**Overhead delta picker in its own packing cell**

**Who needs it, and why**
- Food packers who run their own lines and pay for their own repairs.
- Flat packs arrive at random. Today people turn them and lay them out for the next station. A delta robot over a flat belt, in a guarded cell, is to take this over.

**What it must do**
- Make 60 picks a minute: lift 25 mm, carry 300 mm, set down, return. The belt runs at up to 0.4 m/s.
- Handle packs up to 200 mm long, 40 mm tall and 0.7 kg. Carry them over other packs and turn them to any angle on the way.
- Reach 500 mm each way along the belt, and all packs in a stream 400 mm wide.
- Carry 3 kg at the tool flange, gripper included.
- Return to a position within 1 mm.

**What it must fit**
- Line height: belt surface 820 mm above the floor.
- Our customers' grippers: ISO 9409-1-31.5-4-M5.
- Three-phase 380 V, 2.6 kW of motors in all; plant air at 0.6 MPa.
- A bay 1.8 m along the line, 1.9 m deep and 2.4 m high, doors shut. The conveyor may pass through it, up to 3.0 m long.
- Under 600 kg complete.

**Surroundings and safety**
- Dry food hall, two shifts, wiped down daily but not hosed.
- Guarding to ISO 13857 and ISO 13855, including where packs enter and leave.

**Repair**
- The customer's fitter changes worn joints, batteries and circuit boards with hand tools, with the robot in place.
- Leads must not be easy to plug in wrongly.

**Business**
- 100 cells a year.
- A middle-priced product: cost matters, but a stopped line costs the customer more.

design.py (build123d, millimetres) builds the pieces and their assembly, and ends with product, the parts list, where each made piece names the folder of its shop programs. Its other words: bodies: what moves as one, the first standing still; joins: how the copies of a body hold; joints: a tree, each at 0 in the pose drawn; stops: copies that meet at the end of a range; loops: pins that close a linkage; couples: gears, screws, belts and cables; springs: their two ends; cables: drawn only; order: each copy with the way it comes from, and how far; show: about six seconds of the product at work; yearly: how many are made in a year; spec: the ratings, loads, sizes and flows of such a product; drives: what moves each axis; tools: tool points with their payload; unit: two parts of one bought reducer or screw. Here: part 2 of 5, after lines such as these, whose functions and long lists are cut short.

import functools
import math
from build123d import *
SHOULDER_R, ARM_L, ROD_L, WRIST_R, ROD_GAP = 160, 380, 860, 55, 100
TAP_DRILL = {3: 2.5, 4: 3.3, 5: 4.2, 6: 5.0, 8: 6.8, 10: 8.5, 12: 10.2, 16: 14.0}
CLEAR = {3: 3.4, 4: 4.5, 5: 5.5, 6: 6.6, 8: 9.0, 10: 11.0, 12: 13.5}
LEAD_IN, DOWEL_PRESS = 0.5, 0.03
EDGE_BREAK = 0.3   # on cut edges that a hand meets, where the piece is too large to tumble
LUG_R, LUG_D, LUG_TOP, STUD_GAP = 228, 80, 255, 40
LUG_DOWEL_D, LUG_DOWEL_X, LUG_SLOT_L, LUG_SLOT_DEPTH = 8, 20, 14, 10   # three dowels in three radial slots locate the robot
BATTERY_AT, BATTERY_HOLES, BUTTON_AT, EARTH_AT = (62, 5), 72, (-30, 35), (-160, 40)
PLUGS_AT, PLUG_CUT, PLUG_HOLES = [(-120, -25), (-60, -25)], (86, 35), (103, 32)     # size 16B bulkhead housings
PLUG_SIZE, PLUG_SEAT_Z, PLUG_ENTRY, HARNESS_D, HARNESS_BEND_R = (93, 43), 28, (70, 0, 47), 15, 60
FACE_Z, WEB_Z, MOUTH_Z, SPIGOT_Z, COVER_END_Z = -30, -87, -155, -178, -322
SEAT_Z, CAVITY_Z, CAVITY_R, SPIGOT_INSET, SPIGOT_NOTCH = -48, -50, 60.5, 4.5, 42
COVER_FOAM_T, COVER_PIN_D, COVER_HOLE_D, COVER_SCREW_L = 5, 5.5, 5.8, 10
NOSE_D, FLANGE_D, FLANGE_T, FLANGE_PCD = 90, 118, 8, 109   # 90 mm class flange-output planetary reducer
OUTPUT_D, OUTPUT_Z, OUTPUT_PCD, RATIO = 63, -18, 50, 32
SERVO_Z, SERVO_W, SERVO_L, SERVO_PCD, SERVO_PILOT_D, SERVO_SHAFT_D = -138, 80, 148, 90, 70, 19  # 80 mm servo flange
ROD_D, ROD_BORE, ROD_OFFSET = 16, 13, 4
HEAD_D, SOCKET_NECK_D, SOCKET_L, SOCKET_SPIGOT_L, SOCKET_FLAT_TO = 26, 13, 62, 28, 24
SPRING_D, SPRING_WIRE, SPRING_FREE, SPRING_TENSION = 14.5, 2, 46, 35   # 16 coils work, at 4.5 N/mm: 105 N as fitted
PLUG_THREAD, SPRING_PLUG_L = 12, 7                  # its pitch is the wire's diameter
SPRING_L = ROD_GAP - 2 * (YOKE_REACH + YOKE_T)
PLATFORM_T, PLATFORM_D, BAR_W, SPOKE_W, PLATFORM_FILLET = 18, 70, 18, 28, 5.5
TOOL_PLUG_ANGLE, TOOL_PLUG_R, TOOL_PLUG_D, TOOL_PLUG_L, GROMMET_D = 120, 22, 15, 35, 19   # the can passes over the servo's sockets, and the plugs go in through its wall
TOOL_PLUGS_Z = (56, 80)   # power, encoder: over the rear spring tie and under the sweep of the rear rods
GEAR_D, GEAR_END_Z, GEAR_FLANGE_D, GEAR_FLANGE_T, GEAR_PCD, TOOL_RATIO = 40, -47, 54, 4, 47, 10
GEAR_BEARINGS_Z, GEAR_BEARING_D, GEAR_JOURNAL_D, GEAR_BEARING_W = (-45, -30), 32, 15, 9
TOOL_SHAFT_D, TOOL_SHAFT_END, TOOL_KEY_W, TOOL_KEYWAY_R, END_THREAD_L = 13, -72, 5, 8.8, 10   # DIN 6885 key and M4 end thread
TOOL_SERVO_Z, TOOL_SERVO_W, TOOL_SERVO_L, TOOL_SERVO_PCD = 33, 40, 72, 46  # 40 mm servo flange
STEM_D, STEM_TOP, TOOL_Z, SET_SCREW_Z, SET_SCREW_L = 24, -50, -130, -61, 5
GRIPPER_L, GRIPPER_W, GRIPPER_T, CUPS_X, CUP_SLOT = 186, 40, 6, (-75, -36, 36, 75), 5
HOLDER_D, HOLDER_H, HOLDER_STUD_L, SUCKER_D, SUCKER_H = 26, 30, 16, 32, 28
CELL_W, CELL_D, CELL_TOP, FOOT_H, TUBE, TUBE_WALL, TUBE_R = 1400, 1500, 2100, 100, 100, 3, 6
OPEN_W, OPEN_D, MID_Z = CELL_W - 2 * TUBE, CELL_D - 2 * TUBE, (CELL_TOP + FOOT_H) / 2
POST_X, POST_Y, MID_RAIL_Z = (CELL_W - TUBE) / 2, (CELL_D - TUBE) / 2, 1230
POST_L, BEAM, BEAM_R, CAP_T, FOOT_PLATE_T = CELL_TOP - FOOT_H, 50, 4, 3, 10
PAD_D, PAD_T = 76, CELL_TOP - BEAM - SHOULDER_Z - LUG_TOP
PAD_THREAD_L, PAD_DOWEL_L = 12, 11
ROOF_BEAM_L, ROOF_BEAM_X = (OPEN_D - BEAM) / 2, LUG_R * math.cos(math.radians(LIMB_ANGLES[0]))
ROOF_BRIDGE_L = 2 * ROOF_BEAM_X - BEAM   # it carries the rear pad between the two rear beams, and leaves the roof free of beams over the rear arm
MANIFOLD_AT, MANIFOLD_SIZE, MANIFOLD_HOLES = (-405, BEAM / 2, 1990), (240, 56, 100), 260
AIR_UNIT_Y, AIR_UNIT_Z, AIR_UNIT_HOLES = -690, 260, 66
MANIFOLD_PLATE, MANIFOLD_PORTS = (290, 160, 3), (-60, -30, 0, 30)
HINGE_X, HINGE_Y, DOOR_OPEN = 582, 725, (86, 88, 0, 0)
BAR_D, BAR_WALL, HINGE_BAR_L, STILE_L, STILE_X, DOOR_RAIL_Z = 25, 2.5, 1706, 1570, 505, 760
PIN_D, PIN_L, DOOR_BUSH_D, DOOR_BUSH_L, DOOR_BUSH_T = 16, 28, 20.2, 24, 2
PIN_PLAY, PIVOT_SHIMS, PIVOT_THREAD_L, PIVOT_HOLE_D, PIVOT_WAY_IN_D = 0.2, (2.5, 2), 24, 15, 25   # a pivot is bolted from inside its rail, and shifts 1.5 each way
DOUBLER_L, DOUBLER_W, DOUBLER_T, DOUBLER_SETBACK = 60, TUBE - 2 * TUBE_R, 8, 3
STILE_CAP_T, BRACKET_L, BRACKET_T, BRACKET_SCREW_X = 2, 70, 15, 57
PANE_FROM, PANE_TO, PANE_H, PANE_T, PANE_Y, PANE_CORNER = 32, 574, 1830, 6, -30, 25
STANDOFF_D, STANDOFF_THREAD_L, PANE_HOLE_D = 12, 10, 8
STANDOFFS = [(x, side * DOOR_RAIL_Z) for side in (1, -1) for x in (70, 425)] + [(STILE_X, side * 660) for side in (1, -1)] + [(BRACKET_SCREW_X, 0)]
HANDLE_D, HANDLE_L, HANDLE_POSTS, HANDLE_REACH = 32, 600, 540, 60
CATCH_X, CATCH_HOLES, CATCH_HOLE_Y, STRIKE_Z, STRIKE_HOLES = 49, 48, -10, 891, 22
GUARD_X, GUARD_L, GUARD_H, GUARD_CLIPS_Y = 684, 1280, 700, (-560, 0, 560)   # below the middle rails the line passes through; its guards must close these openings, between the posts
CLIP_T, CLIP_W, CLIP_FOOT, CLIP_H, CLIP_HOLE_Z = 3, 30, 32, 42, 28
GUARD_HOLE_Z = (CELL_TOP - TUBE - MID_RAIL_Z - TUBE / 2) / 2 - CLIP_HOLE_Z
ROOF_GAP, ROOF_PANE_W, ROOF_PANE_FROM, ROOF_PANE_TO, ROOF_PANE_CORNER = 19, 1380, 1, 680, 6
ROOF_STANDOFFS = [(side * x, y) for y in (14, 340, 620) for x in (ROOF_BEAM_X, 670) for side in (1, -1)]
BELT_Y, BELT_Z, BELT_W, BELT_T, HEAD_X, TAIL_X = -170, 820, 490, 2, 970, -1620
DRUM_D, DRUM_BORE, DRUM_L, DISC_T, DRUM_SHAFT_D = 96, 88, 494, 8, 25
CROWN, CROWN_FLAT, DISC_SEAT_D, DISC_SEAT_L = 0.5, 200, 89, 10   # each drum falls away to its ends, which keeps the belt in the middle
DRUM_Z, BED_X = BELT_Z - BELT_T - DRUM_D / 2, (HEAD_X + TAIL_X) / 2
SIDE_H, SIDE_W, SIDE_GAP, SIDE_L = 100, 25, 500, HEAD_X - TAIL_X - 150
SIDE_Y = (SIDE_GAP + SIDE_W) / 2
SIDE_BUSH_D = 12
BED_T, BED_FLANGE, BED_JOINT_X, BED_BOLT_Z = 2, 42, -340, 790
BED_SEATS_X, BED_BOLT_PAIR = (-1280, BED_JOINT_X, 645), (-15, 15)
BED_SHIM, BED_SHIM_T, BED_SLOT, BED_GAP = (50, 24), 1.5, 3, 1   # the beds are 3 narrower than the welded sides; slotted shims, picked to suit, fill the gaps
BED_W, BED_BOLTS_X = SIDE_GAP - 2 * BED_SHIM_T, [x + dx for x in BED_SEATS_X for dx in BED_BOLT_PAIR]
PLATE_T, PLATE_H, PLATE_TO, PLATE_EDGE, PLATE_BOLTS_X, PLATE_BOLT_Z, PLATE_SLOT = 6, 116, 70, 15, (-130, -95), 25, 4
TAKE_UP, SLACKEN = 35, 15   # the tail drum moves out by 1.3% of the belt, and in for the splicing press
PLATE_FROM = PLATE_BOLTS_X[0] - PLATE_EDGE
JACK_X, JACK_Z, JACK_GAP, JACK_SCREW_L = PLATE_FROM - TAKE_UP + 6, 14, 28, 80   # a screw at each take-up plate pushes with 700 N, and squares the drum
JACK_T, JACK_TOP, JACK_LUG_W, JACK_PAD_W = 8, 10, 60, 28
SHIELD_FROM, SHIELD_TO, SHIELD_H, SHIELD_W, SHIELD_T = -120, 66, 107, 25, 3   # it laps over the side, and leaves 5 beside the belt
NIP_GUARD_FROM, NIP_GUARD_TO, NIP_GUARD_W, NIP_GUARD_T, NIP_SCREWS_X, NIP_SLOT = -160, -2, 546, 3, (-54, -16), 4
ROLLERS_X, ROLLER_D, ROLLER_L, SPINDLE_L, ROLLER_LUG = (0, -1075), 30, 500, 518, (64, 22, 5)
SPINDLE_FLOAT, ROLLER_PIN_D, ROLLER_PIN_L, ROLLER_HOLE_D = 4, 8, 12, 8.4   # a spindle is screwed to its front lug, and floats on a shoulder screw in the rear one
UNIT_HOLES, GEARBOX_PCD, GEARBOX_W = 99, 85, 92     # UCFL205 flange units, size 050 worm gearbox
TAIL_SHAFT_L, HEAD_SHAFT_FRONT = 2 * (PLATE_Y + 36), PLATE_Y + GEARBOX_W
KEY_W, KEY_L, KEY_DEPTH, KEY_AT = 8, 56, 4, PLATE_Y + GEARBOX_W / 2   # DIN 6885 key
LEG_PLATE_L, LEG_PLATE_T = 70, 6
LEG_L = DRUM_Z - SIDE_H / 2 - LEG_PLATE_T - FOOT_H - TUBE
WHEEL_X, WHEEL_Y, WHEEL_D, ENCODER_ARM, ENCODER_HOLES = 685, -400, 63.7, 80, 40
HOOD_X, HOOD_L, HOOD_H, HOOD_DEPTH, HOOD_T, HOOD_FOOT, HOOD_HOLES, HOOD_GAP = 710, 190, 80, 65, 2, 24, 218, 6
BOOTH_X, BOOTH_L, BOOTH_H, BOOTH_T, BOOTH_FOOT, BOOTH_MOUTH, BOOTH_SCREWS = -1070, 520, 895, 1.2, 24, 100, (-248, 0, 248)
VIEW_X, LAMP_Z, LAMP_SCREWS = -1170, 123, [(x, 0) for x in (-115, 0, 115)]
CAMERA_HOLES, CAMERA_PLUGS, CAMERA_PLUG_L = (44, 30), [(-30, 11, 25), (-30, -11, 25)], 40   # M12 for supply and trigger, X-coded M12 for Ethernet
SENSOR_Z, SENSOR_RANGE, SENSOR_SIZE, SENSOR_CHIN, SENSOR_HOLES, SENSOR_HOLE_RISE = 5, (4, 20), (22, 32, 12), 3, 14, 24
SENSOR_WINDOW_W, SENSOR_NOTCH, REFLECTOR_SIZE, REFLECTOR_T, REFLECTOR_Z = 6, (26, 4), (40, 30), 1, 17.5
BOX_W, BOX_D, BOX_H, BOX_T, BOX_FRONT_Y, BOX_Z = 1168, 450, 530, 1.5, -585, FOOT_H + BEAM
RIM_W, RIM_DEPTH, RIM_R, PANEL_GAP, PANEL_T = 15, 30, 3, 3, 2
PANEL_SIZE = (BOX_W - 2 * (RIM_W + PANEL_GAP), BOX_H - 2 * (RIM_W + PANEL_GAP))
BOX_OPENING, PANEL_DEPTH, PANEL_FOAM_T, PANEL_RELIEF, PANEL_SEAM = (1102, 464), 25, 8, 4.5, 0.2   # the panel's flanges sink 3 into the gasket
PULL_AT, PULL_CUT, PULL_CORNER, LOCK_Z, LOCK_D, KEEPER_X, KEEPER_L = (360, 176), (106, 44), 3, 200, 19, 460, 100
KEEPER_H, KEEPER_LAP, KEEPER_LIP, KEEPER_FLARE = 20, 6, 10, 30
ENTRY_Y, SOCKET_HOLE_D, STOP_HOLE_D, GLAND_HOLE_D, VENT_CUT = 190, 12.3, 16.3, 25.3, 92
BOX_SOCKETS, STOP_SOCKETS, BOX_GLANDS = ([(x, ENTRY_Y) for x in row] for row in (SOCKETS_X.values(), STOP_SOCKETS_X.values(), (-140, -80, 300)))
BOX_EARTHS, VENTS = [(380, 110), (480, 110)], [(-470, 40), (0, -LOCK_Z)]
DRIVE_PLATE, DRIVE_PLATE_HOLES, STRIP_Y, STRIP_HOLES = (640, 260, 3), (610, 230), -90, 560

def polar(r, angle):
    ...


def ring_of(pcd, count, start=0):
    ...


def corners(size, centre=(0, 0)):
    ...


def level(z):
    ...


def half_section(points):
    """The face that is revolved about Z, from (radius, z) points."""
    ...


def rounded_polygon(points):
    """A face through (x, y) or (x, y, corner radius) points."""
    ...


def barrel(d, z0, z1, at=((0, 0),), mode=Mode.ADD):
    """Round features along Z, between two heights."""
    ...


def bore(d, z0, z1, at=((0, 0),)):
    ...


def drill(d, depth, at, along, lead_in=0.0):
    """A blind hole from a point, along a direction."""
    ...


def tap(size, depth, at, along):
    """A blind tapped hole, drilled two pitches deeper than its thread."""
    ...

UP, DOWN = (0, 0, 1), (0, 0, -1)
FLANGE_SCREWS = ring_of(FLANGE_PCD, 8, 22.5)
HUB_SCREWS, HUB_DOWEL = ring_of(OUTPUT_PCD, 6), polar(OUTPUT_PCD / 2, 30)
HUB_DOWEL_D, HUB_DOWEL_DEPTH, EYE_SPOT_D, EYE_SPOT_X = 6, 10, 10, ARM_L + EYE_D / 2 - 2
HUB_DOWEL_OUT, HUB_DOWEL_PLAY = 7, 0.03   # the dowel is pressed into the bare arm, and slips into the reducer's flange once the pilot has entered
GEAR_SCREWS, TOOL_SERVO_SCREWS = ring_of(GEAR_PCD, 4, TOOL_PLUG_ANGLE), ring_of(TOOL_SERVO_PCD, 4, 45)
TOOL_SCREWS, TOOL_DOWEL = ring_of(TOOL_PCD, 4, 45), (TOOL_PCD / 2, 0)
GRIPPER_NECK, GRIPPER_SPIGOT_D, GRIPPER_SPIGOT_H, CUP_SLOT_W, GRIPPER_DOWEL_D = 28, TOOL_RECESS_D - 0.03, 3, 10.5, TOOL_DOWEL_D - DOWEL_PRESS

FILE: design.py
def gripper_outline():
    with BuildSketch() as outline:
        SlotOverall(GRIPPER_L, GRIPPER_NECK)
        Circle(GRIPPER_W / 2 + 1)
        fillet([v for v in outline.vertices() if abs(v.X) < GRIPPER_W], 12)
    return outline.sketch


def make_gripper_bar():
    """Its top face is z = 0; a spigot centres it in the tool flange."""
    with BuildPart() as bar:
        extrude(gripper_outline(), amount=GRIPPER_T, dir=DOWN)
        barrel(GRIPPER_SPIGOT_D, 0, GRIPPER_SPIGOT_H)
        bore(CLEAR[5], -GRIPPER_T, 0, TOOL_SCREWS)
        bore(GRIPPER_DOWEL_D, -GRIPPER_T, 0, [TOOL_DOWEL])
        with BuildSketch():
            with Locations(*[(x, 0) for x in CUPS_X]):
                SlotCenterToCenter(CUP_SLOT, CUP_SLOT_W)
        extrude(amount=-GRIPPER_T, mode=Mode.SUBTRACT)
    return bar.part


BARB_HEAD_D, BARB_HEAD_L = 12, 3   # it lies behind the cup's neck and carries the load
BARB_D, BARB_L, AIR_D, FITTING_THREAD_L, HOLDER_RELIEF_D, HOLDER_RELIEF_L = 9, 9, TAP_DRILL[5], 7, 7.8, 3
THROAT_D, THROAT_Z = 5, -HOLDER_H / 2
BARB_Z, HOLDER_END = -HOLDER_H - BARB_L, -HOLDER_H - BARB_L - BARB_HEAD_L
HOLDER_STUD = [(4.2, HOLDER_STUD_L), (5, HOLDER_STUD_L - 0.8), (5, HOLDER_RELIEF_L), (HOLDER_RELIEF_D / 2, HOLDER_RELIEF_L), (HOLDER_RELIEF_D / 2, 0),
               (HOLDER_D / 2 - 0.5, 0), (HOLDER_D / 2, -0.5)]
HOLDER_BARB = [(HOLDER_D / 2, 2 - HOLDER_H), (HOLDER_D / 2 - 2, -HOLDER_H), (BARB_D / 2, -HOLDER_H), (BARB_D / 2, BARB_Z),
               (BARB_HEAD_D / 2, BARB_Z), (BARB_HEAD_D / 2, BARB_Z - 0.5), (BARB_D / 2 - 0.5, HOLDER_END)]


def make_cup_holder():
    """Its shoulder is z = 0: an M10 stud above, tapped M5 for the fitting, and the cup's nipple below."""
    with BuildPart() as holder:
        revolve(half_section([(0, HOLDER_STUD_L), *HOLDER_STUD, *HOLDER_BARB, (0, HOLDER_END)]), Axis.Z)
        bore(THROAT_D, HOLDER_END, THROAT_Z)
        bore(AIR_D, THROAT_Z, HOLDER_STUD_L)
        bore(5, HOLDER_STUD_L - FITTING_THREAD_L, HOLDER_STUD_L)
    return holder.part


# ======== Frame ========

def box_tube(w, h, length, radius=TUBE_R, wall=TUBE_WALL):
    """A sawn length of hollow section along X, w wide and h high."""
    with BuildPart() as tube:
        with BuildSketch(Plane.YZ):
            RectangleRounded(w, h, radius)
            RectangleRounded(w - 2 * wall, h - 2 * wall, radius - wall, mode=Mode.SUBTRACT)
        extrude(amount=length / 2, both=True)
    return tube.part


def frame_tube(length, side=TUBE, radius=TUBE_R):
    with BuildPart() as tube:
        add(box_tube(side, side, length, radius))
        chamfer([edge for end in tube.faces().filter_by(Axis.X) for edge in end.outer_wire().edges()], EDGE_BREAK)
    return tube.part


def make_post():
    return frame_tube(POST_L)


CATCH_SCREWS = [(side * CATCH_X + dx * CATCH_HOLES / 2, POST_Y - HINGE_Y + CATCH_HOLE_Y) for side in (-1, 1) for dx in (-1, 1)]
PIVOT_SCREWS = [(side * HINGE_X, POST_Y - HINGE_Y) for side in (-1, 1)]
DOUBLER_X, DOUBLER_Z = OPEN_W / 2 - DOUBLER_SETBACK, (TUBE - DOUBLER_T) / 2 - TUBE_WALL


def make_door_rail():
    """Above and below each pair of doors; tapped on +Z for their catches, and drilled for their pivots' screws."""
    with BuildPart() as rail:
        add(frame_tube(OPEN_W))
        bore(3, TUBE / 2 - TUBE_WALL, TUBE / 2, CATCH_SCREWS)
        bore(PIVOT_HOLE_D, 0, TUBE / 2, PIVOT_SCREWS)
        bore(PIVOT_WAY_IN_D, -TUBE / 2, 0, PIVOT_SCREWS)
    return rail.part


def make_pivot_doubler():
    """Origin in the middle of its outer edge. It is welded inside a door rail's open end, under the pivot."""
    with BuildPart() as doubler:
        with BuildSketch():
            RectangleRounded(DOUBLER_L, DOUBLER_W, 2, align=(Align.MAX, Align.CENTER))
        extrude(amount=DOUBLER_T / 2, both=True)
        bore(PIVOT_HOLE_D, -DOUBLER_T / 2, DOUBLER_T / 2, [(HINGE_X - DOUBLER_X, POST_Y - HINGE_Y)])
    return doubler.part


def make_side_rail():
    return frame_tube(OPEN_D)


def make_cross_tube():
    return frame_tube(OPEN_W, BEAM, BEAM_R)


def make_roof_beam():
    return frame_tube(ROOF_BEAM_L, BEAM, BEAM_R)


def make_roof_bridge():
    return frame_tube(ROOF_BRIDGE_L, BEAM, BEAM_R)


def make_post_cap():
    with BuildPart() as cap:
        with BuildSketch():
            RectangleRounded(TUBE - 2, TUBE - 2, TUBE_R - 1)
        extrude(amount=CAP_T)
    return cap.part


def make_foot_plate():
    with BuildPart() as plate:
        with BuildSketch():
            RectangleRounded(TUBE - 2, TUBE - 2, TUBE_R - 1)
            Circle(16 / 2, mode=Mode.SUBTRACT)
        extrude(amount=FOOT_PLATE_T)
    return plate.part


PAD_STUDS = [(0, STUD_GAP / 2), (0, -STUD_GAP / 2)]


def make_mounting_pad():
    """The three pads are welded on last, clamped to one flat jig, and are drilled through its bushes afterwards."""
    with BuildPart() as pad:
        barrel(PAD_D, 0, PAD_T)
        for x, y in PAD_STUDS:
            tap(12, PAD_THREAD_L, (x, y, 0), UP)
        drill(LUG_DOWEL_D - DOWEL_PRESS, PAD_DOWEL_L + 1, (LUG_DOWEL_X, 0, 0), UP)
    return pad.part


MANIFOLD_SCREWS = [(side * MANIFOLD_HOLES / 2, 0) for side in (1, -1)]


def make_manifold_plate():
    w, h, t = MANIFOLD_PLATE
    with BuildPart() as plate:
        with BuildSketch():
            with Locations((0, (h - MANIFOLD_SIZE[2]) / 2 - 10)):
                RectangleRounded(w, h, 6)
        extrude(amount=t)
        bore(CLEAR[6], 0, t, MANIFOLD_SCREWS)
    return plate.part


# ======== Doors and guards ========

def round_tube(d, wall, length):
    with BuildPart() as tube:
        barrel(d, -length / 2, length / 2)
        bore(d - 2 * wall, -length / 2, length / 2)
    return tube.part


def make_hinge_bar():
    with BuildPart() as bar:
        add(round_tube(BAR_D, BAR_WALL, HINGE_BAR_L))
        for side in (1, -1):
            drill(DOOR_BUSH_D, DOOR_BUSH_L + 2, (0, 0, side * HINGE_BAR_L / 2), (0, 0, -side))
    return bar.part


def make_stile():
    return round_tube(BAR_D, BAR_WALL, STILE_L)


def make_stile_cap():
    with BuildPart() as cap:
        barrel(BAR_D - 1, 0, STILE_CAP_T)
    return cap.part


COPE_LAND = 6   # the coped ends stop this far from the axes that they meet


def make_door_bar():
    """Along X, coped at both ends to hinge bar and stile."""
    with BuildPart() as bar:
        add(Pos(STILE_X / 2) * Rot(0, 90, 0) * round_tube(BAR_D, BAR_WALL, STILE_X - 2 * COPE_LAND))
        bore(BAR_D, -BAR_D, BAR_D, [(0, 0), (STILE_X, 0)])
    return bar.part


def make_pane_bracket():
    """Coped to the hinge bar; it holds the middle of the pane's edge."""
    with BuildPart() as bracket:
        with Locations(((COPE_LAND + BRACKET_L) / 2, 0)):
            Box(BRACKET_L - COPE_LAND, BAR_D, BRACKET_T)
        bore(BAR_D, -BAR_D, BAR_D)
    return bracket.part


# Shims are picked to suit the welded opening: the lower one sets a door's height, and the upper one its end float.
PIVOT_BODY_L, PIN_R = (CELL_TOP - FOOT_H) / 2 - TUBE - HINGE_BAR_L / 2 - DOOR_BUSH_T - PIVOT_SHIMS[0], (PIN_D - PIN_PLAY) / 2
DOOR_PIVOT = [(PIN_R - 1, PIVOT_BODY_L + PIN_L), (PIN_R, PIVOT_BODY_L + PIN_L - 1), (PIN_R, PIVOT_BODY_L), (BAR_D / 2, PIVOT_BODY_L), (BAR_D / 2, 0)]
DOOR_BUSH = [(DOOR_BUSH_D / 2 - 0.4, DOOR_BUSH_L), (DOOR_BUSH_D / 2 + 0.025, DOOR_BUSH_L - 1), (DOOR_BUSH_D / 2 + 0.025, 0), (BAR_D / 2, 0), (BAR_D / 2, 0.1 - DOOR_BUSH_T)]


def make_door_pivot():
    with BuildPart() as pivot:
        revolve(half_section([(0, PIVOT_BODY_L + PIN_L), *DOOR_PIVOT, (0, 0)]), Axis.Z)
        tap(12, PIVOT_THREAD_L, (0, 0, 0), UP)
    return pivot.part


def make_door_bush():
    with BuildPart() as bush:
        revolve(half_section([(PIN_D / 2, DOOR_BUSH_L), *DOOR_BUSH, (PIN_D / 2, DOOR_BUSH[-1][1])]), Axis.Z)
    return bush.part


STANDOFF_L = -PANE_Y - BAR_D / 2


def make_standoff():
    with BuildPart() as standoff:
        barrel(STANDOFF_D, 0, STANDOFF_L)
        tap(6, STANDOFF_THREAD_L, (0, 0, STANDOFF_L), DOWN)
    return standoff.part


STRIKE_X = HINGE_X - CATCH_X
HANDLE_SCREWS = [(STILE_X, side * HANDLE_POSTS / 2) for side in (1, -1)]
STRIKE_SCREWS = [(STRIKE_X + dx * STRIKE_HOLES / 2, side * STRIKE_Z) for side in (1, -1) for dx in (-1, 1)]
GUARD_SCREWS = [(y, side * GUARD_HOLE_Z) for side in (-1, 1) for y in GUARD_CLIPS_Y]


def make_door_pane():
    with BuildPart() as pane:
        with BuildSketch():
            with Locations(((PANE_FROM + PANE_TO) / 2, 0)):
                RectangleRounded(PANE_TO - PANE_FROM, PANE_H, PANE_CORNER)
        extrude(amount=PANE_T)
        bore(PANE_HOLE_D, 0, PANE_T, STANDOFFS)
        bore(CLEAR[6], 0, PANE_T, HANDLE_SCREWS)
        bore(CLEAR[4], 0, PANE_T, STRIKE_SCREWS)
    return pane.part


def make_guard_pane():
    with BuildPart() as pane:
        with BuildSketch():
            RectangleRounded(GUARD_L, GUARD_H, PANE_CORNER)
        extrude(amount=PANE_T)
        bore(PANE_HOLE_D, 0, PANE_T, GUARD_SCREWS)
    return pane.part


def make_roof_standoff():
    with BuildPart() as standoff:
        barrel(STANDOFF_D, 0, ROOF_GAP)
        tap(6, STANDOFF_THREAD_L, (0, 0, ROOF_GAP), DOWN)
    return standoff.part


def make_roof_pane():
    """Origin in the middle of the cell; one piece serves front and rear."""
    with BuildPart() as pane:
        with BuildSketch():
            with Locations((0, (ROOF_PANE_FROM + ROOF_PANE_TO) / 2)):
                RectangleRounded(ROOF_PANE_W, ROOF_PANE_TO - ROOF_PANE_FROM, ROOF_PANE_CORNER)
        extrude(amount=PANE_T)
        bore(PANE_HOLE_D, 0, PANE_T, ROOF_STANDOFFS)
    return pane.part


def folded(points, thickness, width):
    """Sheet bent along a line of (x, z) points that is its outer face, with the metal on the left; centred on Y."""
    ways = [(Vector(*b) - Vector(*a)).normalized() for a, b in zip(points, points[1:])]
    lefts = [Vector(-w.Y, w.X) for w in ways]
    shifts = [lefts[0], *((a + b) / (1 + a.dot(b)) for a, b in zip(lefts, lefts[1:])), lefts[-1]]
    turns = [0, *(a.cross(b).Z for a, b in zip(ways, ways[1:])), 0]
    outer = [(*p, thickness * (2 if t > 0 else 1)) if t else p for p, t in zip(points, turns)]
    inner = [(p[0] + s.X * thickness, p[1] + s.Y * thickness) for p, s in zip(points, shifts)]
    inner = [(*p, thickness * (1 if t > 0 else 2)) if t else p for p, t in zip(inner, turns)]
    with BuildPart() as sheet:
        extrude(Plane.XZ * rounded_polygon(outer + inner[::-1]), amount=width / 2, both=True)
    return sheet.part


CLIP_LINE = [(-CLIP_FOOT, 0), (0, 0), (0, CLIP_H)]


def make_guard_clip():
    with BuildPart() as clip:
        add(folded(CLIP_LINE, CLIP_T, CLIP_W))
        drill(CLEAR[6], CLIP_T, (0, 0, CLIP_HOLE_Z), (-1, 0, 0))
    return clip.part


# ======== Conveyor ========

PLATE_SCREWS = [(x, side * PLATE_BOLT_Z) for x in PLATE_BOLTS_X for side in (1, -1)]
SIDE_BUSHES = [(end * ((HEAD_X - TAIL_X) / 2 + x), z) for end in (1, -1) for x, z in PLATE_SCREWS] + [(x - BED_X, BED_BOLT_Z - DRUM_Z) for x in BED_BOLTS_X]
SIDE_HOLE_D, WELD_CHAMFER = SIDE_BUSH_D + 0.2, 1.4   # the seams are dressed flush
HOOD_SCREWS_X = [HOOD_X + side * HOOD_HOLES / 2 for side in (1, -1)]
ENCODER_SCREWS_X = [WHEEL_X + ENCODER_ARM + side * ENCODER_HOLES / 2 for side in (1, -1)]
BOOTH_SCREWS_X = [BOOTH_X + x for x in BOOTH_SCREWS]
SIDE_TAPS = [(x - BED_X, 0) for x in HOOD_SCREWS_X + ENCODER_SCREWS_X + BOOTH_SCREWS_X]


def make_conveyor_side():
    """Drilled through for its bushes, and tapped on top for hoods and encoder; one piece serves front and rear."""
    with BuildPart() as side:
        add(box_tube(SIDE_W, SIDE_H, SIDE_L, BEAM_R))
        for x, z in SIDE_BUSHES:
            for face in (1, -1):
                drill(SIDE_HOLE_D, TUBE_WALL, (x, face * SIDE_W / 2, z), (0, -face, 0), WELD_CHAMFER)
        bore(5, SIDE_H / 2 - TUBE_WALL, SIDE_H / 2, SIDE_TAPS)
    return side.part


def make_side_bush():
    """Welded through both walls of a conveyor side, and tapped M6 for bed and end plates."""
    with BuildPart() as bush:
        barrel(SIDE_BUSH_D, 0, SIDE_W)
        bore(6, 0, SIDE_W)
    return bush.part


def make_conveyor_leg():
    return box_tube(BEAM, SIDE_W, LEG_L, BEAM_R)


def make_leg_plate():
    with BuildPart() as plate:
        with BuildSketch():
            RectangleRounded(LEG_PLATE_L, SIDE_W, 2)
        extrude(amount=LEG_PLATE_T)
    return plate.part


BED_LINE = [(-BED_W / 2, BED_FLANGE), (-BED_W / 2, 0), (BED_W / 2, 0), (BED_W / 2, BED_FLANGE)]
BED_BOLT_DROP = BELT_Z - BELT_T - BED_BOLT_Z
SLIDER_SPAN, INFEED_SPAN = (BED_JOINT_X, BED_X + SIDE_L / 2), (BED_X - SIDE_L / 2, BED_JOINT_X - BED_GAP)   # two sheets meet under the belt


def bed_bolts(start, end):
    return [x - (start + end) / 2 for x in BED_BOLTS_X if start < x < end]


def bed_sheet(start, end):
    """Drawn upside down, its length along Y."""
    with BuildPart() as bed:
        add(folded(BED_LINE, BED_T, end - start))
        with BuildSketch(Plane.YZ):
            with Locations(*[(y, BED_BOLT_DROP) for y in bed_bolts(start, end)]):
                SlotCenterToCenter(BED_SLOT, CLEAR[6])
        extrude(amount=BED_W, both=True, mode=Mode.SUBTRACT)
    return bed.part


def make_slider_bed():
    return bed_sheet(*SLIDER_SPAN)


def make_infeed_bed():
    return bed_sheet(*INFEED_SPAN)


def make_bed_shim():
    """It drops over a pair of bed bolts, and hangs on them."""
    with BuildPart() as shim:
        with BuildSketch():
            RectangleRounded(*BED_SHIM, 2)
            with Locations(*[(x, -BED_SHIM[1] / 2) for x in BED_BOLT_PAIR]):
                SlotCenterToCenter(BED_SHIM[1], CLEAR[6], rotation=90, mode=Mode.SUBTRACT)
        extrude(amount=BED_SHIM_T)
    return shim.part


UNIT_SCREWS, GEARBOX_SCREWS = ring_of(UNIT_HOLES, 2), ring_of(GEARBOX_PCD, 4, 45)


def drum_plate(start):
    """Origin on the drum's axis; drilled for a flange unit."""
    with BuildPart() as plate:
        with BuildSketch():
            with Locations(((start + PLATE_TO) / 2, 0)):
                RectangleRounded(PLATE_TO - start, PLATE_H, 10)
            Circle(DRUM_SHAFT_D / 2 + 4.5, mode=Mode.SUBTRACT)
        extrude(amount=PLATE_T)
        bore(CLEAR[10], 0, PLATE_T, UNIT_SCREWS)
    return plate.part


def make_end_plate():
    """At the head: it carries a flange unit or the gearbox, and its short slots let the drum be squared."""
    with BuildPart() as plate:
        add(drum_plate(PLATE_FROM))
        with BuildSketch():
            with Locations(*PLATE_SCREWS):
                SlotCenterToCenter(PLATE_SLOT, CLEAR[6])
        extrude(amount=PLATE_T, mode=Mode.SUBTRACT)
        bore(CLEAR[8], 0, PLATE_T, GEARBOX_SCREWS)
    return plate.part


def make_take_up_plate():
    """At the tail: each row of screws runs in one long slot."""
    start, end = PLATE_BOLTS_X[0] - TAKE_UP, PLATE_BOLTS_X[1] + SLACKEN
    with BuildPart() as plate:
        add(drum_plate(PLATE_FROM - TAKE_UP))
        with BuildSketch():
            with Locations(*[((start + end) / 2, side * PLATE_BOLT_Z) for side in (1, -1)]):
                SlotCenterToCenter(end - start, CLEAR[6])
        extrude(amount=PLATE_T, mode=Mode.SUBTRACT)
    return plate.part


def jack_block(width, foot):
    """It stands across the jack screw, whose axis is Z."""
    with BuildPart() as part:
        extrude(rounded_polygon([(width / 2, foot), (width / 2, JACK_TOP, 5), (-width / 2, JACK_TOP, 5), (-width / 2, foot)]), amount=JACK_T)
    return part.part


def make_jack_lug():
    with BuildPart() as lug:
        add(jack_block(JACK_LUG_W, -JACK_Z))
        bore(8, 0, JACK_T)
    return lug.part


def make_jack_pad():
    return jack_block(JACK_PAD_W, PLATE_T - JACK_Z)


SHIELD_LINE = [(SHIELD_FROM, -SHIELD_H / 2), (SHIELD_TO, -SHIELD_H / 2), (SHIELD_TO, SHIELD_H / 2), (SHIELD_FROM, SHIELD_H / 2)]
NIP_SCREWS = [(x, side * SIDE_Y) for x in NIP_SCREWS_X for side in (1, -1)]


def make_drum_shield():
    with BuildPart() as shield:
        add(folded(SHIELD_LINE, SHIELD_T, SHIELD_W))
        bore(5, -SHIELD_H / 2, 0, [(x, 0) for x in NIP_SCREWS_X])
    return shield.part


def nip_guard_blank():
    """Under the return strand next to a drum, from shield to shield; its slots let the drum be squared."""
    with BuildPart() as guard:
        with BuildSketch():
            with Locations(((NIP_GUARD_FROM + NIP_GUARD_TO) / 2, 0)):
                RectangleRounded(NIP_GUARD_TO - NIP_GUARD_FROM, NIP_GUARD_W, 6)
            with Locations(*NIP_SCREWS):
                SlotCenterToCenter(NIP_SLOT, CLEAR[5], mode=Mode.SUBTRACT)
        extrude(amount=NIP_GUARD_T)
    return guard.part


def make_nip_guard():
    with BuildPart() as guard:
        add(nip_guard_blank())
        chamfer([edge for face in guard.faces().filter_by(Axis.Z) for edge in face.outer_wire().edges()], EDGE_BREAK)
    return guard.part


def make_roller_lug():
    """Origin on the return roller's axis."""
    width, tip, thickness = ROLLER_LUG
    with BuildPart() as lug:
        extrude(rounded_polygon([(width / 2, ROLLER_D / 2), (-width / 2, ROLLER_D / 2), (0, -tip, 12)]), amount=thickness)
        bore(ROLLER_HOLE_D, 0, thickness)
    return lug.part


DRUM_HALF = [(DRUM_D / 2, CROWN_FLAT / 2), (DRUM_D / 2 - CROWN, DRUM_L / 2), (DISC_SEAT_D / 2, DRUM_L / 2),
             (DISC_SEAT_D / 2, DRUM_L / 2 - DISC_SEAT_L), (DRUM_BORE / 2, DRUM_L / 2 - DISC_SEAT_L)]


def make_drum_tube():
    with BuildPart() as tube:
        revolve(half_section(DRUM_HALF + [(r, -z) for r, z in DRUM_HALF[::-1]]), Axis.Z)
    return tube.part


DISC_D, DISC_BORE = DISC_SEAT_D - 0.06, DRUM_SHAFT_D + 0.05


def make_drum_disc():
    with BuildPart() as disc:
        barrel(DISC_D, -DISC_T / 2, DISC_T / 2)
        bore(DISC_BORE, -DISC_T / 2, DISC_T / 2)
    return disc.part


def make_tail_shaft():
    with BuildPart() as shaft:
        barrel(DRUM_SHAFT_D, -TAIL_SHAFT_L / 2, TAIL_SHAFT_L / 2)
    return shaft.part


def make_head_shaft():
    with BuildPart() as shaft:
        barrel(DRUM_SHAFT_D, -TAIL_SHAFT_L / 2, HEAD_SHAFT_FRONT)
        with BuildSketch(Plane.YZ.offset(DRUM_SHAFT_D / 2 - KEY_DEPTH)):
            with Locations((0, KEY_AT)):
                SlotOverall(KEY_L, KEY_W, rotation=90)
        extrude(amount=KEY_W, mode=Mode.SUBTRACT)
    return shaft.part


HOOD_HALF = [(HOOD_L / 2 + HOOD_FOOT, HOOD_T), (HOOD_L / 2, HOOD_T), (HOOD_L / 2, HOOD_H)]
HOOD_LINE = HOOD_HALF + [(-x, z) for x, z in HOOD_HALF[::-1]]
HOOD_SCREW_Y = (SIDE_W - HOOD_DEPTH) / 2


def make_sensor_hood():
    """Over the belt encoder, open to the front; its feet stand on the conveyor's side, and its ends are cut clear of the belt."""
    with BuildPart() as hood:
        add(folded(HOOD_LINE, HOOD_T, HOOD_DEPTH))
        block((2 * HOOD_L, HOOD_DEPTH), 0, HOOD_GAP, (0, SIDE_W), Mode.SUBTRACT)
        bore(CLEAR[5], 0, HOOD_T, [(side * HOOD_HOLES / 2, HOOD_SCREW_Y) for side in (1, -1)])
    return hood.part

def make_sensor_hood_back():
    with BuildPart() as back:
        with BuildSketch():
            with Locations((0, (HOOD_GAP + HOOD_H) / 2)):
                RectangleRounded(HOOD_L, HOOD_H - HOOD_GAP, 2 * HOOD_T)
        extrude(amount=HOOD_T)
    return back.part


# ======== Camera hood ========

BOOTH_LINE = [(-BOOTH_FOOT, 0), (0, 0), (0, BOOTH_H)]
VIEW_AT = VIEW_X - BOOTH_X
CAMERA_SCREWS = corners(CAMERA_HOLES)
SENSOR_SCREWS = [(side * SENSOR_HOLES / 2, SENSOR_HOLE_RISE) for side in (1, -1)]


def booth_holes(side):
    """For the lamp on the front (-1) or the rear wall (1): along it, above the belt, diameter."""
    return [(side * VIEW_AT + x, LAMP_Z, CLEAR[4]) for x, _ in LAMP_SCREWS]


def sensor_openings():
    """Window, slots and the notch through the wall's foot; Y is the height above the belt."""
    (low, high), (notch_w, notch_h) = SENSOR_RANGE, SENSOR_NOTCH
    with BuildSketch() as openings:
        SlotCenterToCenter(2 * high, SENSOR_WINDOW_W, rotation=90)
        with Locations((0, notch_h - BOOTH_FOOT)):
            Rectangle(notch_w, 2 * BOOTH_FOOT)
        with Locations(*[(x, rise + (low + high) / 2) for x, rise in SENSOR_SCREWS]):
            SlotCenterToCenter(high - low, CLEAR[3], rotation=90)
    return openings.sketch


def booth_wall(side):
    """Its inner face is x = 0, and its foot turns outward."""
    with BuildPart() as wall:
        add(folded(BOOTH_LINE, BOOTH_T, BOOTH_L))
        cut_faces = [wall.faces().sort_by(Axis.X)[0], *wall.faces().filter_by(Axis.Y)]
        chamfer([edge for face in cut_faces for edge in face.edges() if edge.length > BOOTH_T + EDGE_BREAK], EDGE_BREAK)
        bore(CLEAR[5], 0, BOOTH_T, [(-SIDE_W / 2, y) for y in BOOTH_SCREWS])
        for y, z, d in booth_holes(side):
            drill(d, BOOTH_T, (0, y, z), (-1, 0, 0))
    return wall.part


def make_camera_hood_front():
    return booth_wall(-1)


def make_camera_hood_rear():
    with BuildPart() as wall:
        add(booth_wall(1))
        extrude(Plane.YZ * Pos(VIEW_AT, 0) * sensor_openings(), amount=BOOTH_FOOT, dir=(-1, 0, 0), mode=Mode.SUBTRACT)
    return wall.part


def make_camera_hood_end():
    with BuildPart() as end:
        block((SIDE_GAP, BOOTH_H - BOOTH_MOUTH), 0, BOOTH_T)
    return end.part


def make_camera_hood_roof():
    with BuildPart() as roof:
        with BuildSketch():
            RectangleRounded(BOOTH_L, SIDE_GAP + 2 * BOOTH_T, 1)
        extrude(amount=BOOTH_T)
        chamfer(roof.edges().group_by(Axis.Z)[-1], EDGE_BREAK)
        bore(CLEAR[4], 0, BOOTH_T, corners(CAMERA_HOLES, (VIEW_AT, 0)))
    return roof.part


# ======== Cabinet ========

SHELL_LINE = [(-BOX_W / 2, BOX_H), (-BOX_W / 2, 0), (BOX_W / 2, 0), (BOX_W / 2, BOX_H)]
SHELL_D, SHELL_Y = BOX_D - RIM_DEPTH - 2 * BOX_T, BOX_FRONT_Y + (BOX_D + RIM_DEPTH) / 2


def make_cabinet_shell():
    """Roof and both ends, drawn upside down."""
    with BuildPart() as shell:
        add(folded(SHELL_LINE, BOX_T, SHELL_D))
    return shell.part


def make_cabinet_floor():
    with BuildPart() as floor:
        Box(BOX_W - 2 * BOX_T, SHELL_D, BOX_T, align=(Align.CENTER, Align.CENTER, Align.MIN))
    return floor.part


def make_cabinet_front():
    """Behind the rim; the panel's gasket lies on it."""
    with BuildPart() as front:
        with BuildSketch():
            RectangleRounded(BOX_W, BOX_H, 2 * BOX_T)
            RectangleRounded(*BOX_OPENING, 5, mode=Mode.SUBTRACT)
        extrude(amount=BOX_T)
        chamfer(front.edges().group_by(Axis.Z)[-1], EDGE_BREAK)
    return front.part


def rim_tube(length):
    """Mitred at both ends; its long side is +Y."""
    with BuildPart() as tube:
        add(box_tube(RIM_W, RIM_DEPTH, length + RIM_W, RIM_R, BOX_T))
        for end in (1, -1):
            split(bisect_by=Plane(origin=(end * (length - RIM_W) / 2, 0, 0), z_dir=(-end, 1, 0)))
    return tube.part


def make_rim_rail():
    return rim_tube(BOX_W)


def make_rim_stile():
    return rim_tube(BOX_H)


def make_cabinet_back():
    with BuildPart() as back:
        with BuildSketch():
            RectangleRounded(BOX_W, BOX_H, 2 * BOX_T)
            with Locations(*VENTS):
                RectangleRounded(VENT_CUT, VENT_CUT, 1, mode=Mode.SUBTRACT)
        extrude(amount=BOX_T)
        chamfer(back.faces().sort_by(Axis.Z)[-1].outer_wire().edges(), EDGE_BREAK)
        bore(SOCKET_HOLE_D, 0, BOX_T, BOX_SOCKETS)
        bore(STOP_HOLE_D, 0, BOX_T, STOP_SOCKETS)
        bore(GLAND_HOLE_D, 0, BOX_T, BOX_GLANDS)
        bore(CLEAR[5], 0, BOX_T, BOX_EARTHS)
    return back.part


DRIVE_PLATE_SCREWS, STRIP_SCREWS = corners(DRIVE_PLATE_HOLES), [(side * STRIP_HOLES / 2, STRIP_Y) for side in (1, -1)]


def make_drive_plate():
    """For drives, controller and terminals."""
    w, h, t = DRIVE_PLATE
    with BuildPart() as plate:
        with BuildSketch():
            RectangleRounded(w, h, 6)
        extrude(amount=t)
        bore(CLEAR[6], 0, t, DRIVE_PLATE_SCREWS)
        bore(5, 0, t, STRIP_SCREWS)
    return plate.part


PULLS = [(side * PULL_AT[0], PULL_AT[1]) for side in (-1, 1)]
LOCK_HOLE_D, PANEL_EARTH = LOCK_D + 0.3, (-480, -170)


def make_cabinet_panel():
    """A tray that lies flush in the rim, drawn face down; its corners are relieved and left open."""
    with BuildPart() as panel:
        for turn, (w, h) in ((0, PANEL_SIZE), (90, PANEL_SIZE[::-1])):
            line = [(-w / 2, PANEL_DEPTH), (-w / 2, 0), (w / 2, 0), (w / 2, PANEL_DEPTH)]
            add(Rot(0, 0, turn) * folded(line, PANEL_T, h - 2 * (PANEL_T + PANEL_SEAM)))
        for corner in corners(PANEL_SIZE):
            block((2 * PANEL_RELIEF, 2 * PANEL_RELIEF), 0, PANEL_RELIEF, corner, Mode.SUBTRACT)
        with BuildSketch():
            with Locations(*PULLS):
                RectangleRounded(*PULL_CUT, PULL_CORNER)
        extrude(amount=PANEL_T, mode=Mode.SUBTRACT)
        bore(LOCK_HOLE_D, 0, PANEL_T, [(0, LOCK_Z)])
    return panel.part


def make_panel_gasket():
    with BuildPart() as gasket:
        with BuildSketch():
            RectangleRounded(BOX_W - 2 * RIM_W, BOX_H - 2 * RIM_W, 2)
            RectangleRounded(*BOX_OPENING, 5, mode=Mode.SUBTRACT)
        extrude(amount=PANEL_FOAM_T)
    return gasket.part


KEEPER_LINE = [(-KEEPER_H, 0), (0, 0), polar(KEEPER_LIP, KEEPER_FLARE)]


def make_panel_keeper():
    """The panel is stood behind its flared lip at a slant, and swung shut."""
    return folded(KEEPER_LINE, PANEL_T, KEEPER_L)


# ======== Standard parts ========

CAP_HEAD = {3: (5.5, 2.5), 4: (7, 3), 5: (8.5, 4), 6: (10, 5), 8: (13, 6), 10: (16, 8), 12: (18, 10)}   # across, key
BUTTON_HEAD = {3: (5.7, 1.65, 2), 4: (7.6, 2.2, 2.5), 5: (9.5, 2.75, 3), 6: (10.5, 3.3, 4)}   # across, high, key
WASHER_T = {6: 1.6, 12: 2.5}


def hexagon(flats, z0, z1, mode=Mode.ADD):
    extrude(level(z0) * hexagon_face(flats), amount=z1 - z0, mode=mode)


def hexagon_face(flats):
    with BuildSketch() as face:
        RegularPolygon(flats / 2, 6, major_radius=False)
    return face.sketch


def block(size, z0, z1, at=(0, 0), mode=Mode.ADD):
    with Locations((*at, (z0 + z1) / 2)):
        Box(*size, abs(z1 - z0), mode=mode)


@functools.cache
def cap_screw(d, length):
    with BuildPart() as screw:
        barrel(d, -length, 0)
        barrel(CAP_HEAD[d][0], 0, d)
        hexagon(CAP_HEAD[d][1], d / 2, d, Mode.SUBTRACT)
    return screw.part


@functools.cache
def button_screw(d, length):
    across, high, key = BUTTON_HEAD[d]
    with BuildPart() as screw:
        revolve(half_section([(0, -length), (d / 2, -length), (d / 2, 0), (across / 2, 0), (across / 2, 0.15 * high), (0.44 * across, 0.5 * high), (0.65 * key, high), (0, high)]), Axis.Z)
        hexagon(key, 0.4 * high, high, Mode.SUBTRACT)
    return screw.part


@functools.cache
def washer_screw(d, length, across):
    """Cap screw with a captive washer, whose underside is z = 0."""
    with BuildPart() as screw:
        add(Pos(0, 0, WASHER_T[d]) * cap_screw(d, length))
        barrel(across, 0, WASHER_T[d])
    return screw.part


def make_cover_screw():
    with BuildPart() as screw:
        add(button_screw(4, COVER_SCREW_L))
        barrel(COVER_PIN_D, -SPIGOT_INSET, 0)
    return screw.part


def make_roller_screw():
    with BuildPart() as screw:
        add(button_screw(6, 16))
        barrel(13.6, 0, 1.2)
    return screw.part


def make_roller_pin():
    with BuildPart() as screw:
        barrel(6, -ROLLER_PIN_L - 11, 0)
        barrel(ROLLER_PIN_D, -ROLLER_PIN_L, 0)
        barrel(13, 0, 5.5)
        hexagon(4, 2.2, 5.5, Mode.SUBTRACT)
    return screw.part


def make_jack_screw():
    with BuildPart() as screw:
        barrel(8, -JACK_SCREW_L, 0)
        hexagon(13, 0, 5.3)
    return screw.part


@functools.cache
def nut(d, flats, high):
    with BuildPart() as part:
        hexagon(flats, 0, high)
        bore(d, 0, high)
    return part.part


@functools.cache
def rod(d, z0, z1):
    with BuildPart() as part:
        barrel(d, z0, z1)
    return part.part


@functools.cache
def ring(outside, inside, z0, z1):
    with BuildPart() as part:
        barrel(outside, z0, z1)
        bore(inside, z0, z1)
    return part.part


def turned(points):
    with BuildPart() as part:
        revolve(half_section(points), Axis.Z)
    return part.part


def make_gland():
    """M25; z = 0 is the panel's face."""
    with BuildPart() as gland:
        revolve(half_section([(0, -10), (12.5, -10), (12.5, 10), (15.5, 10), (15.5, 24), (11, 32), (0, 32)]), Axis.Z)
        hexagon(30, 0, 6)
        bore(HARNESS_D + 0.1, -10, 32)
    return gland.part


def make_pane_screw():
    with BuildPart() as screw:
        revolve(half_section([(0, -14), (3, -14), (3, 0), (11, 0), (11, 5), (9, 7), (0, 7)]), Axis.Z)
        hexagon(4, 3, 7, Mode.SUBTRACT)
    return screw.part


# ======== Shoulder drive, in the shoulder's frame ========

SERVO_SCREWS = ring_of(SERVO_PCD, 4, 45)
SERVO_END, ADAPTER_Z, FLANGE_BACK = SERVO_Z - SERVO_L, SERVO_Z + 30, SEAT_Z - FLANGE_T
ENCODER_Z, SHAFT_TIP = SERVO_END + 26, SERVO_Z + 35
POWER_PLUG_Z, ENCODER_PLUG_Z, PLUG_Y = SERVO_Z - 50, SERVO_END + 14, SERVO_W / 2 + 9


def make_reducer_case():
    with BuildPart() as case:
        revolve(half_section([(0, FACE_Z), (NOSE_D / 2 - 0.5, FACE_Z), (NOSE_D / 2 - 0.01, FACE_Z - 0.5), (NOSE_D / 2 - 0.01, SEAT_Z), (FLANGE_D / 2, SEAT_Z),
                              (FLANGE_D / 2, FLANGE_BACK), (46, FLANGE_BACK), (46, ADAPTER_Z), (0, ADAPTER_Z)]), Axis.Z)
        with BuildSketch(level(SERVO_Z)):
            RectangleRounded(SERVO_W, SERVO_W, 9)
        extrude(amount=ADAPTER_Z - SERVO_Z)
        for d, z0, z1 in ((80, FACE_Z, -52), (74, -52, -56), (80, -56, -69), (72, -69, -102), (42, -102, SERVO_Z), (SERVO_PILOT_D, SERVO_Z + 4, SERVO_Z)):
            bore(d, z0, z1)
        bore(CLEAR[5], SEAT_Z, FLANGE_BACK, FLANGE_SCREWS)
        bore(6, SERVO_Z, SERVO_Z + 14, SERVO_SCREWS)
    return case.part


def make_reducer_seal():
    """Radial shaft seal 63 x 80 x 7; its lip is drawn free, and is spread by the output."""
    r, lip = OUTPUT_D / 2, OUTPUT_D / 2 - 1
    return turned([(40, FACE_Z), (40, FACE_Z - 7), (38, FACE_Z - 7), (38, FACE_Z - 2), (r + 3, FACE_Z - 2), (r + 3, FACE_Z - 6), (lip, FACE_Z - 6), (lip, FACE_Z - 4.5), (r + 0.5, FACE_Z)])


def make_reducer_output():
    """Output flange and planet carrier."""
    with BuildPart() as output:
        revolve(half_section([(15.75, OUTPUT_Z), (OUTPUT_D / 2 - 0.5, OUTPUT_Z), (OUTPUT_D / 2 - 0.01, OUTPUT_Z - 0.5), (OUTPUT_D / 2 - 0.01, -38.9), (27.48, -38.9),
                              (27.48, -69.1), (34, -69.1), (34, -100), (8, -100), (8, -72), (0, -72), (0, OUTPUT_Z - 6), (15.75, OUTPUT_Z - 6)]), Axis.Z)
        bore(6, OUTPUT_Z, OUTPUT_Z - 14, HUB_SCREWS)
        drill(HUB_DOWEL_D + HUB_DOWEL_PLAY, HUB_DOWEL_OUT + 1, (*HUB_DOWEL, OUTPUT_Z), DOWN, LEAD_IN)
    return output.part


def make_reducer_input():
    """Sun gear and the keyed hub for the servo's shaft."""
    with BuildPart() as sun:
        barrel(14, -74, -101)
        barrel(34, -101, SERVO_Z + 5)
        bore(34, -109.95, -117.05)
        barrel(29.96, -109.95, -117.05)
        bore(SERVO_SHAFT_D, SHAFT_TIP + 0.5, SERVO_Z)
        block((6, 6), SHAFT_TIP + 0.5, SERVO_Z, (SERVO_SHAFT_D / 2 - 0.3, 0), Mode.SUBTRACT)
    return sun.part


def make_servo_case():
    with BuildPart() as case:
        with BuildSketch(level(SERVO_Z)):
            RectangleRounded(SERVO_W, SERVO_W, 9)
        extrude(amount=ENCODER_Z - SERVO_Z)
        for x, y in corners((SERVO_W - 7, SERVO_W - 7)):
            with BuildSketch(level(SERVO_Z - 8)):
                with Locations((x, y)):
                    RectangleRounded(21, 21, 5.5)
            extrude(amount=-SERVO_L, mode=Mode.SUBTRACT)
        barrel(SERVO_PILOT_D - 0.03, SERVO_Z, SERVO_Z + 3)
        for d, z0, z1 in ((24, 3, -2), (47, -2, -16), (72, -16, -80), (35, -80, -91), (70, -91, -122)):
            bore(d, SERVO_Z + z0, SERVO_Z + z1)
        bore(CLEAR[6], SERVO_Z, SERVO_Z - 8, SERVO_SCREWS)
        block((26, 18), POWER_PLUG_Z - 14, POWER_PLUG_Z + 14, (0, PLUG_Y))
    return case.part


def make_servo_rotor():
    """Shaft with its key, magnets, brake disc and code wheel."""
    with BuildPart() as rotor:
        for d, z0, z1 in ((SERVO_SHAFT_D - 0.01, 35, 0), (19.96, 0, -16.1), (26, -16.1, -22), (41, -22, -76), (20, -76, -79.9), (14.96, -79.9, -130), (58, -114, -117), (36, -130, -132)):
            barrel(d, SERVO_Z + z0, SERVO_Z + z1)
        block((5.9, 5.98), SHAFT_TIP - 2, SHAFT_TIP - 27, (SERVO_SHAFT_D / 2 - 0.45, 0))
    return rotor.part


def make_servo_encoder():
    with BuildPart() as encoder:
        barrel(72, SERVO_END, ENCODER_Z)
        bore(66, SERVO_END + 3, ENCODER_Z)
        barrel(66, ENCODER_Z - 13, ENCODER_Z - 11)
        block((18, 24), ENCODER_PLUG_Z - 9, ENCODER_PLUG_Z + 9, (0, PLUG_Y - 3))
    return encoder.part


def make_tie_spring():
    """Stretched from yoke to yoke, with a plug's thread in each end."""
    with BuildPart() as spring:
        barrel(SPRING_D, 0, SPRING_L)
        bore(SPRING_D - 2 * SPRING_WIRE, 0, SPRING_L)
        for start in (0, SPRING_L - SPRING_PLUG_L):
            bore(PLUG_THREAD, start, start + SPRING_PLUG_L)
    return spring.part


def make_rod_tube():
    with BuildPart() as tube:
        barrel(ROD_D, SOCKET_L, ROD_L - SOCKET_L, [(ROD_OFFSET, 0)])
        bore(ROD_BORE, SOCKET_L, ROD_L - SOCKET_L, [(ROD_OFFSET, 0)])
    return tube.part


# ======== Parts in and on the dish ========

def make_plug_housing():
    with BuildPart() as housing:
        with BuildSketch():
            RectangleRounded(PLUG_HOLES[0] + 11, PLUG_HOLES[1] + 11, 4)
        extrude(amount=4)
        with BuildSketch():
            RectangleRounded(*PLUG_SIZE, 5)
        extrude(amount=PLUG_SEAT_Z)
        block(PLUG_CUT, 14, PLUG_SEAT_Z, mode=Mode.SUBTRACT)
        block((PLUG_CUT[0] - 6, PLUG_CUT[1] - 2), -21, 22)
        bore(CLEAR[4], 0, 4, corners(PLUG_HOLES))
    return housing.part


def make_plug_hood():
    """Side-entry hood in its socket's frame; a clip on each flank locks it."""
    with BuildPart() as hood:
        with BuildSketch(level(PLUG_SEAT_Z)):
            RectangleRounded(*PLUG_SIZE, 5)
        extrude(amount=42)
        fillet(hood.edges().group_by(Axis.Z)[-1], 4)
        block(PLUG_CUT, 22, PLUG_SEAT_Z)
        for side in (1, -1):
            block((40, 3), 12, PLUG_SEAT_Z + 16, (0, side * (PLUG_SIZE[1] + 3) / 2))
        with Locations(Plane(origin=PLUG_ENTRY, z_dir=(-1, 0, 0))):
            barrel(28, 0, 25)
            bore(HARNESS_D + 0.1, 0, 20)
    return hood.part


def make_tool_socket():
    """z = 0 is the dish's underside."""
    with BuildPart() as socket:
        barrel(12, -10, 12)
        hexagon(17, 0, 4)
    return socket.part


def make_tool_plug():
    """z = 0 is the mouth of its coupling nut."""
    r = TOOL_PLUG_D / 2
    return turned([(0, 9), (6, 9), (6, 0), (r, 0), (r, 22), (6.5, 22), (6.5, TOOL_PLUG_L - 6), (4.5, TOOL_PLUG_L), (0, TOOL_PLUG_L)])


def make_battery():
    with BuildPart() as battery:
        block((20, BATTERY_HOLES + 10), 0, 2)
        block((18, 58), 2, 18)
        bore(CLEAR[3], 0, 2, [(0, side * BATTERY_HOLES / 2) for side in (1, -1)])
    return battery.part


def make_earth_lug():
    with BuildPart() as lug:
        barrel(10, 0, 1)
        block((12, 5), 0, 1, (6, 0))
        block((7, 5), 0, 4.5, (12.5, 0))
        bore(5.3, 0, 1)
    return lug.part


def make_button():
    return turned([(0, -20), (5, -20), (5, -10), (6, -10), (6, 0), (8, 0), (8, 2), (4.5, 2), (4.5, 4), (0, 4)])


# ======== Tool drive, in the platform's frame above the platform ========

GEAR_TOP = PLATFORM_T / 2 + GEAR_FLANGE_T


def make_tool_gear_case():
    with BuildPart() as case:
        barrel(GEAR_D - 0.02, GEAR_END_Z, PLATFORM_T / 2)
        barrel(GEAR_FLANGE_D, PLATFORM_T / 2, GEAR_TOP)
        with BuildSketch(level(GEAR_TOP)):
            RectangleRounded(TOOL_SERVO_W, TOOL_SERVO_W, 4)
        extrude(amount=TOOL_SERVO_Z - GEAR_TOP)
        for d, z0, z1 in ((20, GEAR_END_Z, GEAR_END_Z + 2), (GEAR_BEARING_D, GEAR_END_Z + 2, -21), (33, -21, 2), (18, 2, TOOL_SERVO_Z), (30, TOOL_SERVO_Z - 3, TOOL_SERVO_Z)):
            bore(d, z0, z1)
        bore(CLEAR[3], PLATFORM_T / 2, GEAR_TOP, ring_of(GEAR_PCD, 4))
        bore(4, TOOL_SERVO_Z - 9, TOOL_SERVO_Z, TOOL_SERVO_SCREWS)
    return case.part


def make_tool_gear_output():
    with BuildPart() as output:
        for d, z0, z1 in ((TOOL_SHAFT_D - 0.01, TOOL_SHAFT_END, STEM_TOP), (18, STEM_TOP, GEAR_END_Z + 1.9), (GEAR_JOURNAL_D - 0.04, GEAR_END_Z + 1.9, -20.9), (31, -20.9, -6)):
            barrel(d, z0, z1)
        block((TOOL_KEY_W, TOOL_KEY_W - 0.02), TOOL_SHAFT_END + 2, STEM_TOP - 2, (TOOL_KEYWAY_R - 0.2 - TOOL_KEY_W / 2, 0))
        bore(4, TOOL_SHAFT_END, TOOL_SHAFT_END + END_THREAD_L)
    return output.part


def make_tool_gear_input():
    with BuildPart() as sun:
        barrel(6, -5.5, 4)
        barrel(17.9, 4, TOOL_SERVO_Z - 4)
        bore(8, TOOL_SERVO_Z - 25.5, TOOL_SERVO_Z)
        block((3, 3), TOOL_SERVO_Z - 25.5, TOOL_SERVO_Z, (4, 0), Mode.SUBTRACT)
    return sun.part


def make_tool_servo_case():
    with BuildPart() as case:
        with BuildSketch(level(TOOL_SERVO_Z)):
            RectangleRounded(TOOL_SERVO_W, TOOL_SERVO_W, 4)
        extrude(amount=TOOL_SERVO_L)
        with BuildSketch(level(TOOL_SERVO_Z + 5)):
            with Locations(*corners((TOOL_SERVO_W, TOOL_SERVO_W))):
                RectangleRounded(15, 15, 3.7)
        extrude(amount=TOOL_SERVO_L, mode=Mode.SUBTRACT)
        barrel(29.97, TOOL_SERVO_Z - 2.5, TOOL_SERVO_Z)
        for d, z0, z1 in ((8.04, -2.5, 7), (34, 7, 47), (8.04, 47, 54), (32, 54, 66)):
            bore(d, TOOL_SERVO_Z + z0, TOOL_SERVO_Z + z1)
        bore(CLEAR[4], TOOL_SERVO_Z, TOOL_SERVO_Z + 5, TOOL_SERVO_SCREWS)
        with Locations(*[Plane(origin=(TOOL_PLUG_R, 0, z), z_dir=(1, 0, 0)) for z in TOOL_PLUGS_Z]):   # S-coded socket for power, A-coded for the encoder
            barrel(16, TOOL_SERVO_W / 2 - TOOL_PLUG_R, 0)
            barrel(12, 0, 8)
    return case.part


def make_tool_servo_rotor():
    with BuildPart() as rotor:
        for d, z0, z1 in ((7.99, -25, 58), (18, 7.1, 46.9), (24, 58, 59.5)):
            barrel(d, TOOL_SERVO_Z + z0, TOOL_SERVO_Z + z1)
        block((2.8, 2.98), TOOL_SERVO_Z - 23, TOOL_SERVO_Z - 8, (3.9, 0))
    return rotor.part


def make_grommet():
    """Drawn free; z = 0 is the can's spot face."""
    r, grip = GROMMET_D / 2 + 0.15, TOOL_PLUG_D / 2 - 0.2
    return turned([(grip, -4), (r, -4), (r, 0), (11, 0), (11, 2), (grip, 2)])


def make_sucker():
    """Bellows cup; z = 0 is its top, which grips the holder's nipple."""
    r, grip = SUCKER_D / 2, BARB_D / 2 - 0.15
    return turned([(grip, 0), (9, 0), (9, -7), (r - 1, -12), (10, -18), (r, -SUCKER_H + 1), (r, -SUCKER_H), (r - 1.5, -SUCKER_H),
                   (8, -18), (r - 3.5, -12), (7, -BARB_L), (grip, -BARB_L)])


def make_fitting():
    with BuildPart() as fitting:
        revolve(half_section([(1.2, -4), (2.5, -4), (2.5, 0), (4.9, 0), (4.9, 14), (4, 14), (4, 15), (5.5, 15), (5.5, 17), (3, 17), (3, 4), (1.2, 4)]), Axis.Z)
        with BuildSketch():
            add(hexagon_face(10))
            Circle(4, mode=Mode.SUBTRACT)
        extrude(amount=6)
    return fitting.part


MANIFOLD_INLET = (-MANIFOLD_SIZE[0] / 2, 32, 22)   # for 8 mm tube
MANIFOLD_PLUG, MANIFOLD_PLUG_L = (-MANIFOLD_SIZE[0] / 2, -32, 20), 30   # M12, 17 poles


def make_manifold():
    """Four vacuum ejectors and their valves on one rail; z = 0 is its back, and its ports point to -Y."""
    w, d, h = MANIFOLD_SIZE
    with BuildPart() as manifold:
        block((w, h), 0, d - 14)
        block((MANIFOLD_HOLES + 20, 30), 0, 6)
        for k in range(8):
            block((w / 8 - 3, h - 30), d - 14, d, ((k - 3.5) * w / 8, -15))
            barrel(7, d, d + 2, [((k - 3.5) * w / 8 + dx, -15) for dx in (-5, 5)])   # each valve's lamp and override button
        with Locations(*[(x, h / 2 - 14, d - 14) for x in (-w / 3, w / 3)]):
            add(button_screw(5, 8))
        with Locations(Plane(origin=MANIFOLD_PLUG, z_dir=(-1, 0, 0))):
            barrel(15, 0, MANIFOLD_PLUG_L)
        for x in MANIFOLD_PORTS:
            with Locations(Plane(origin=(x, -h / 2, d / 2), z_dir=(0, -1, 0))):
                barrel(12, 0, 14)
                bore(6, -6, 14)
        with Locations(Plane(origin=MANIFOLD_INLET, z_dir=(-1, 0, 0))):
            barrel(15, 0, 16)
            bore(8, -6, 16)
        bore(CLEAR[6], 0, 6, MANIFOLD_SCREWS)
    return manifold.part


# ======== Bought parts of the cell ========

AIR_UNIT_SCREWS = [(0, side * AIR_UNIT_HOLES / 2) for side in (1, -1)]
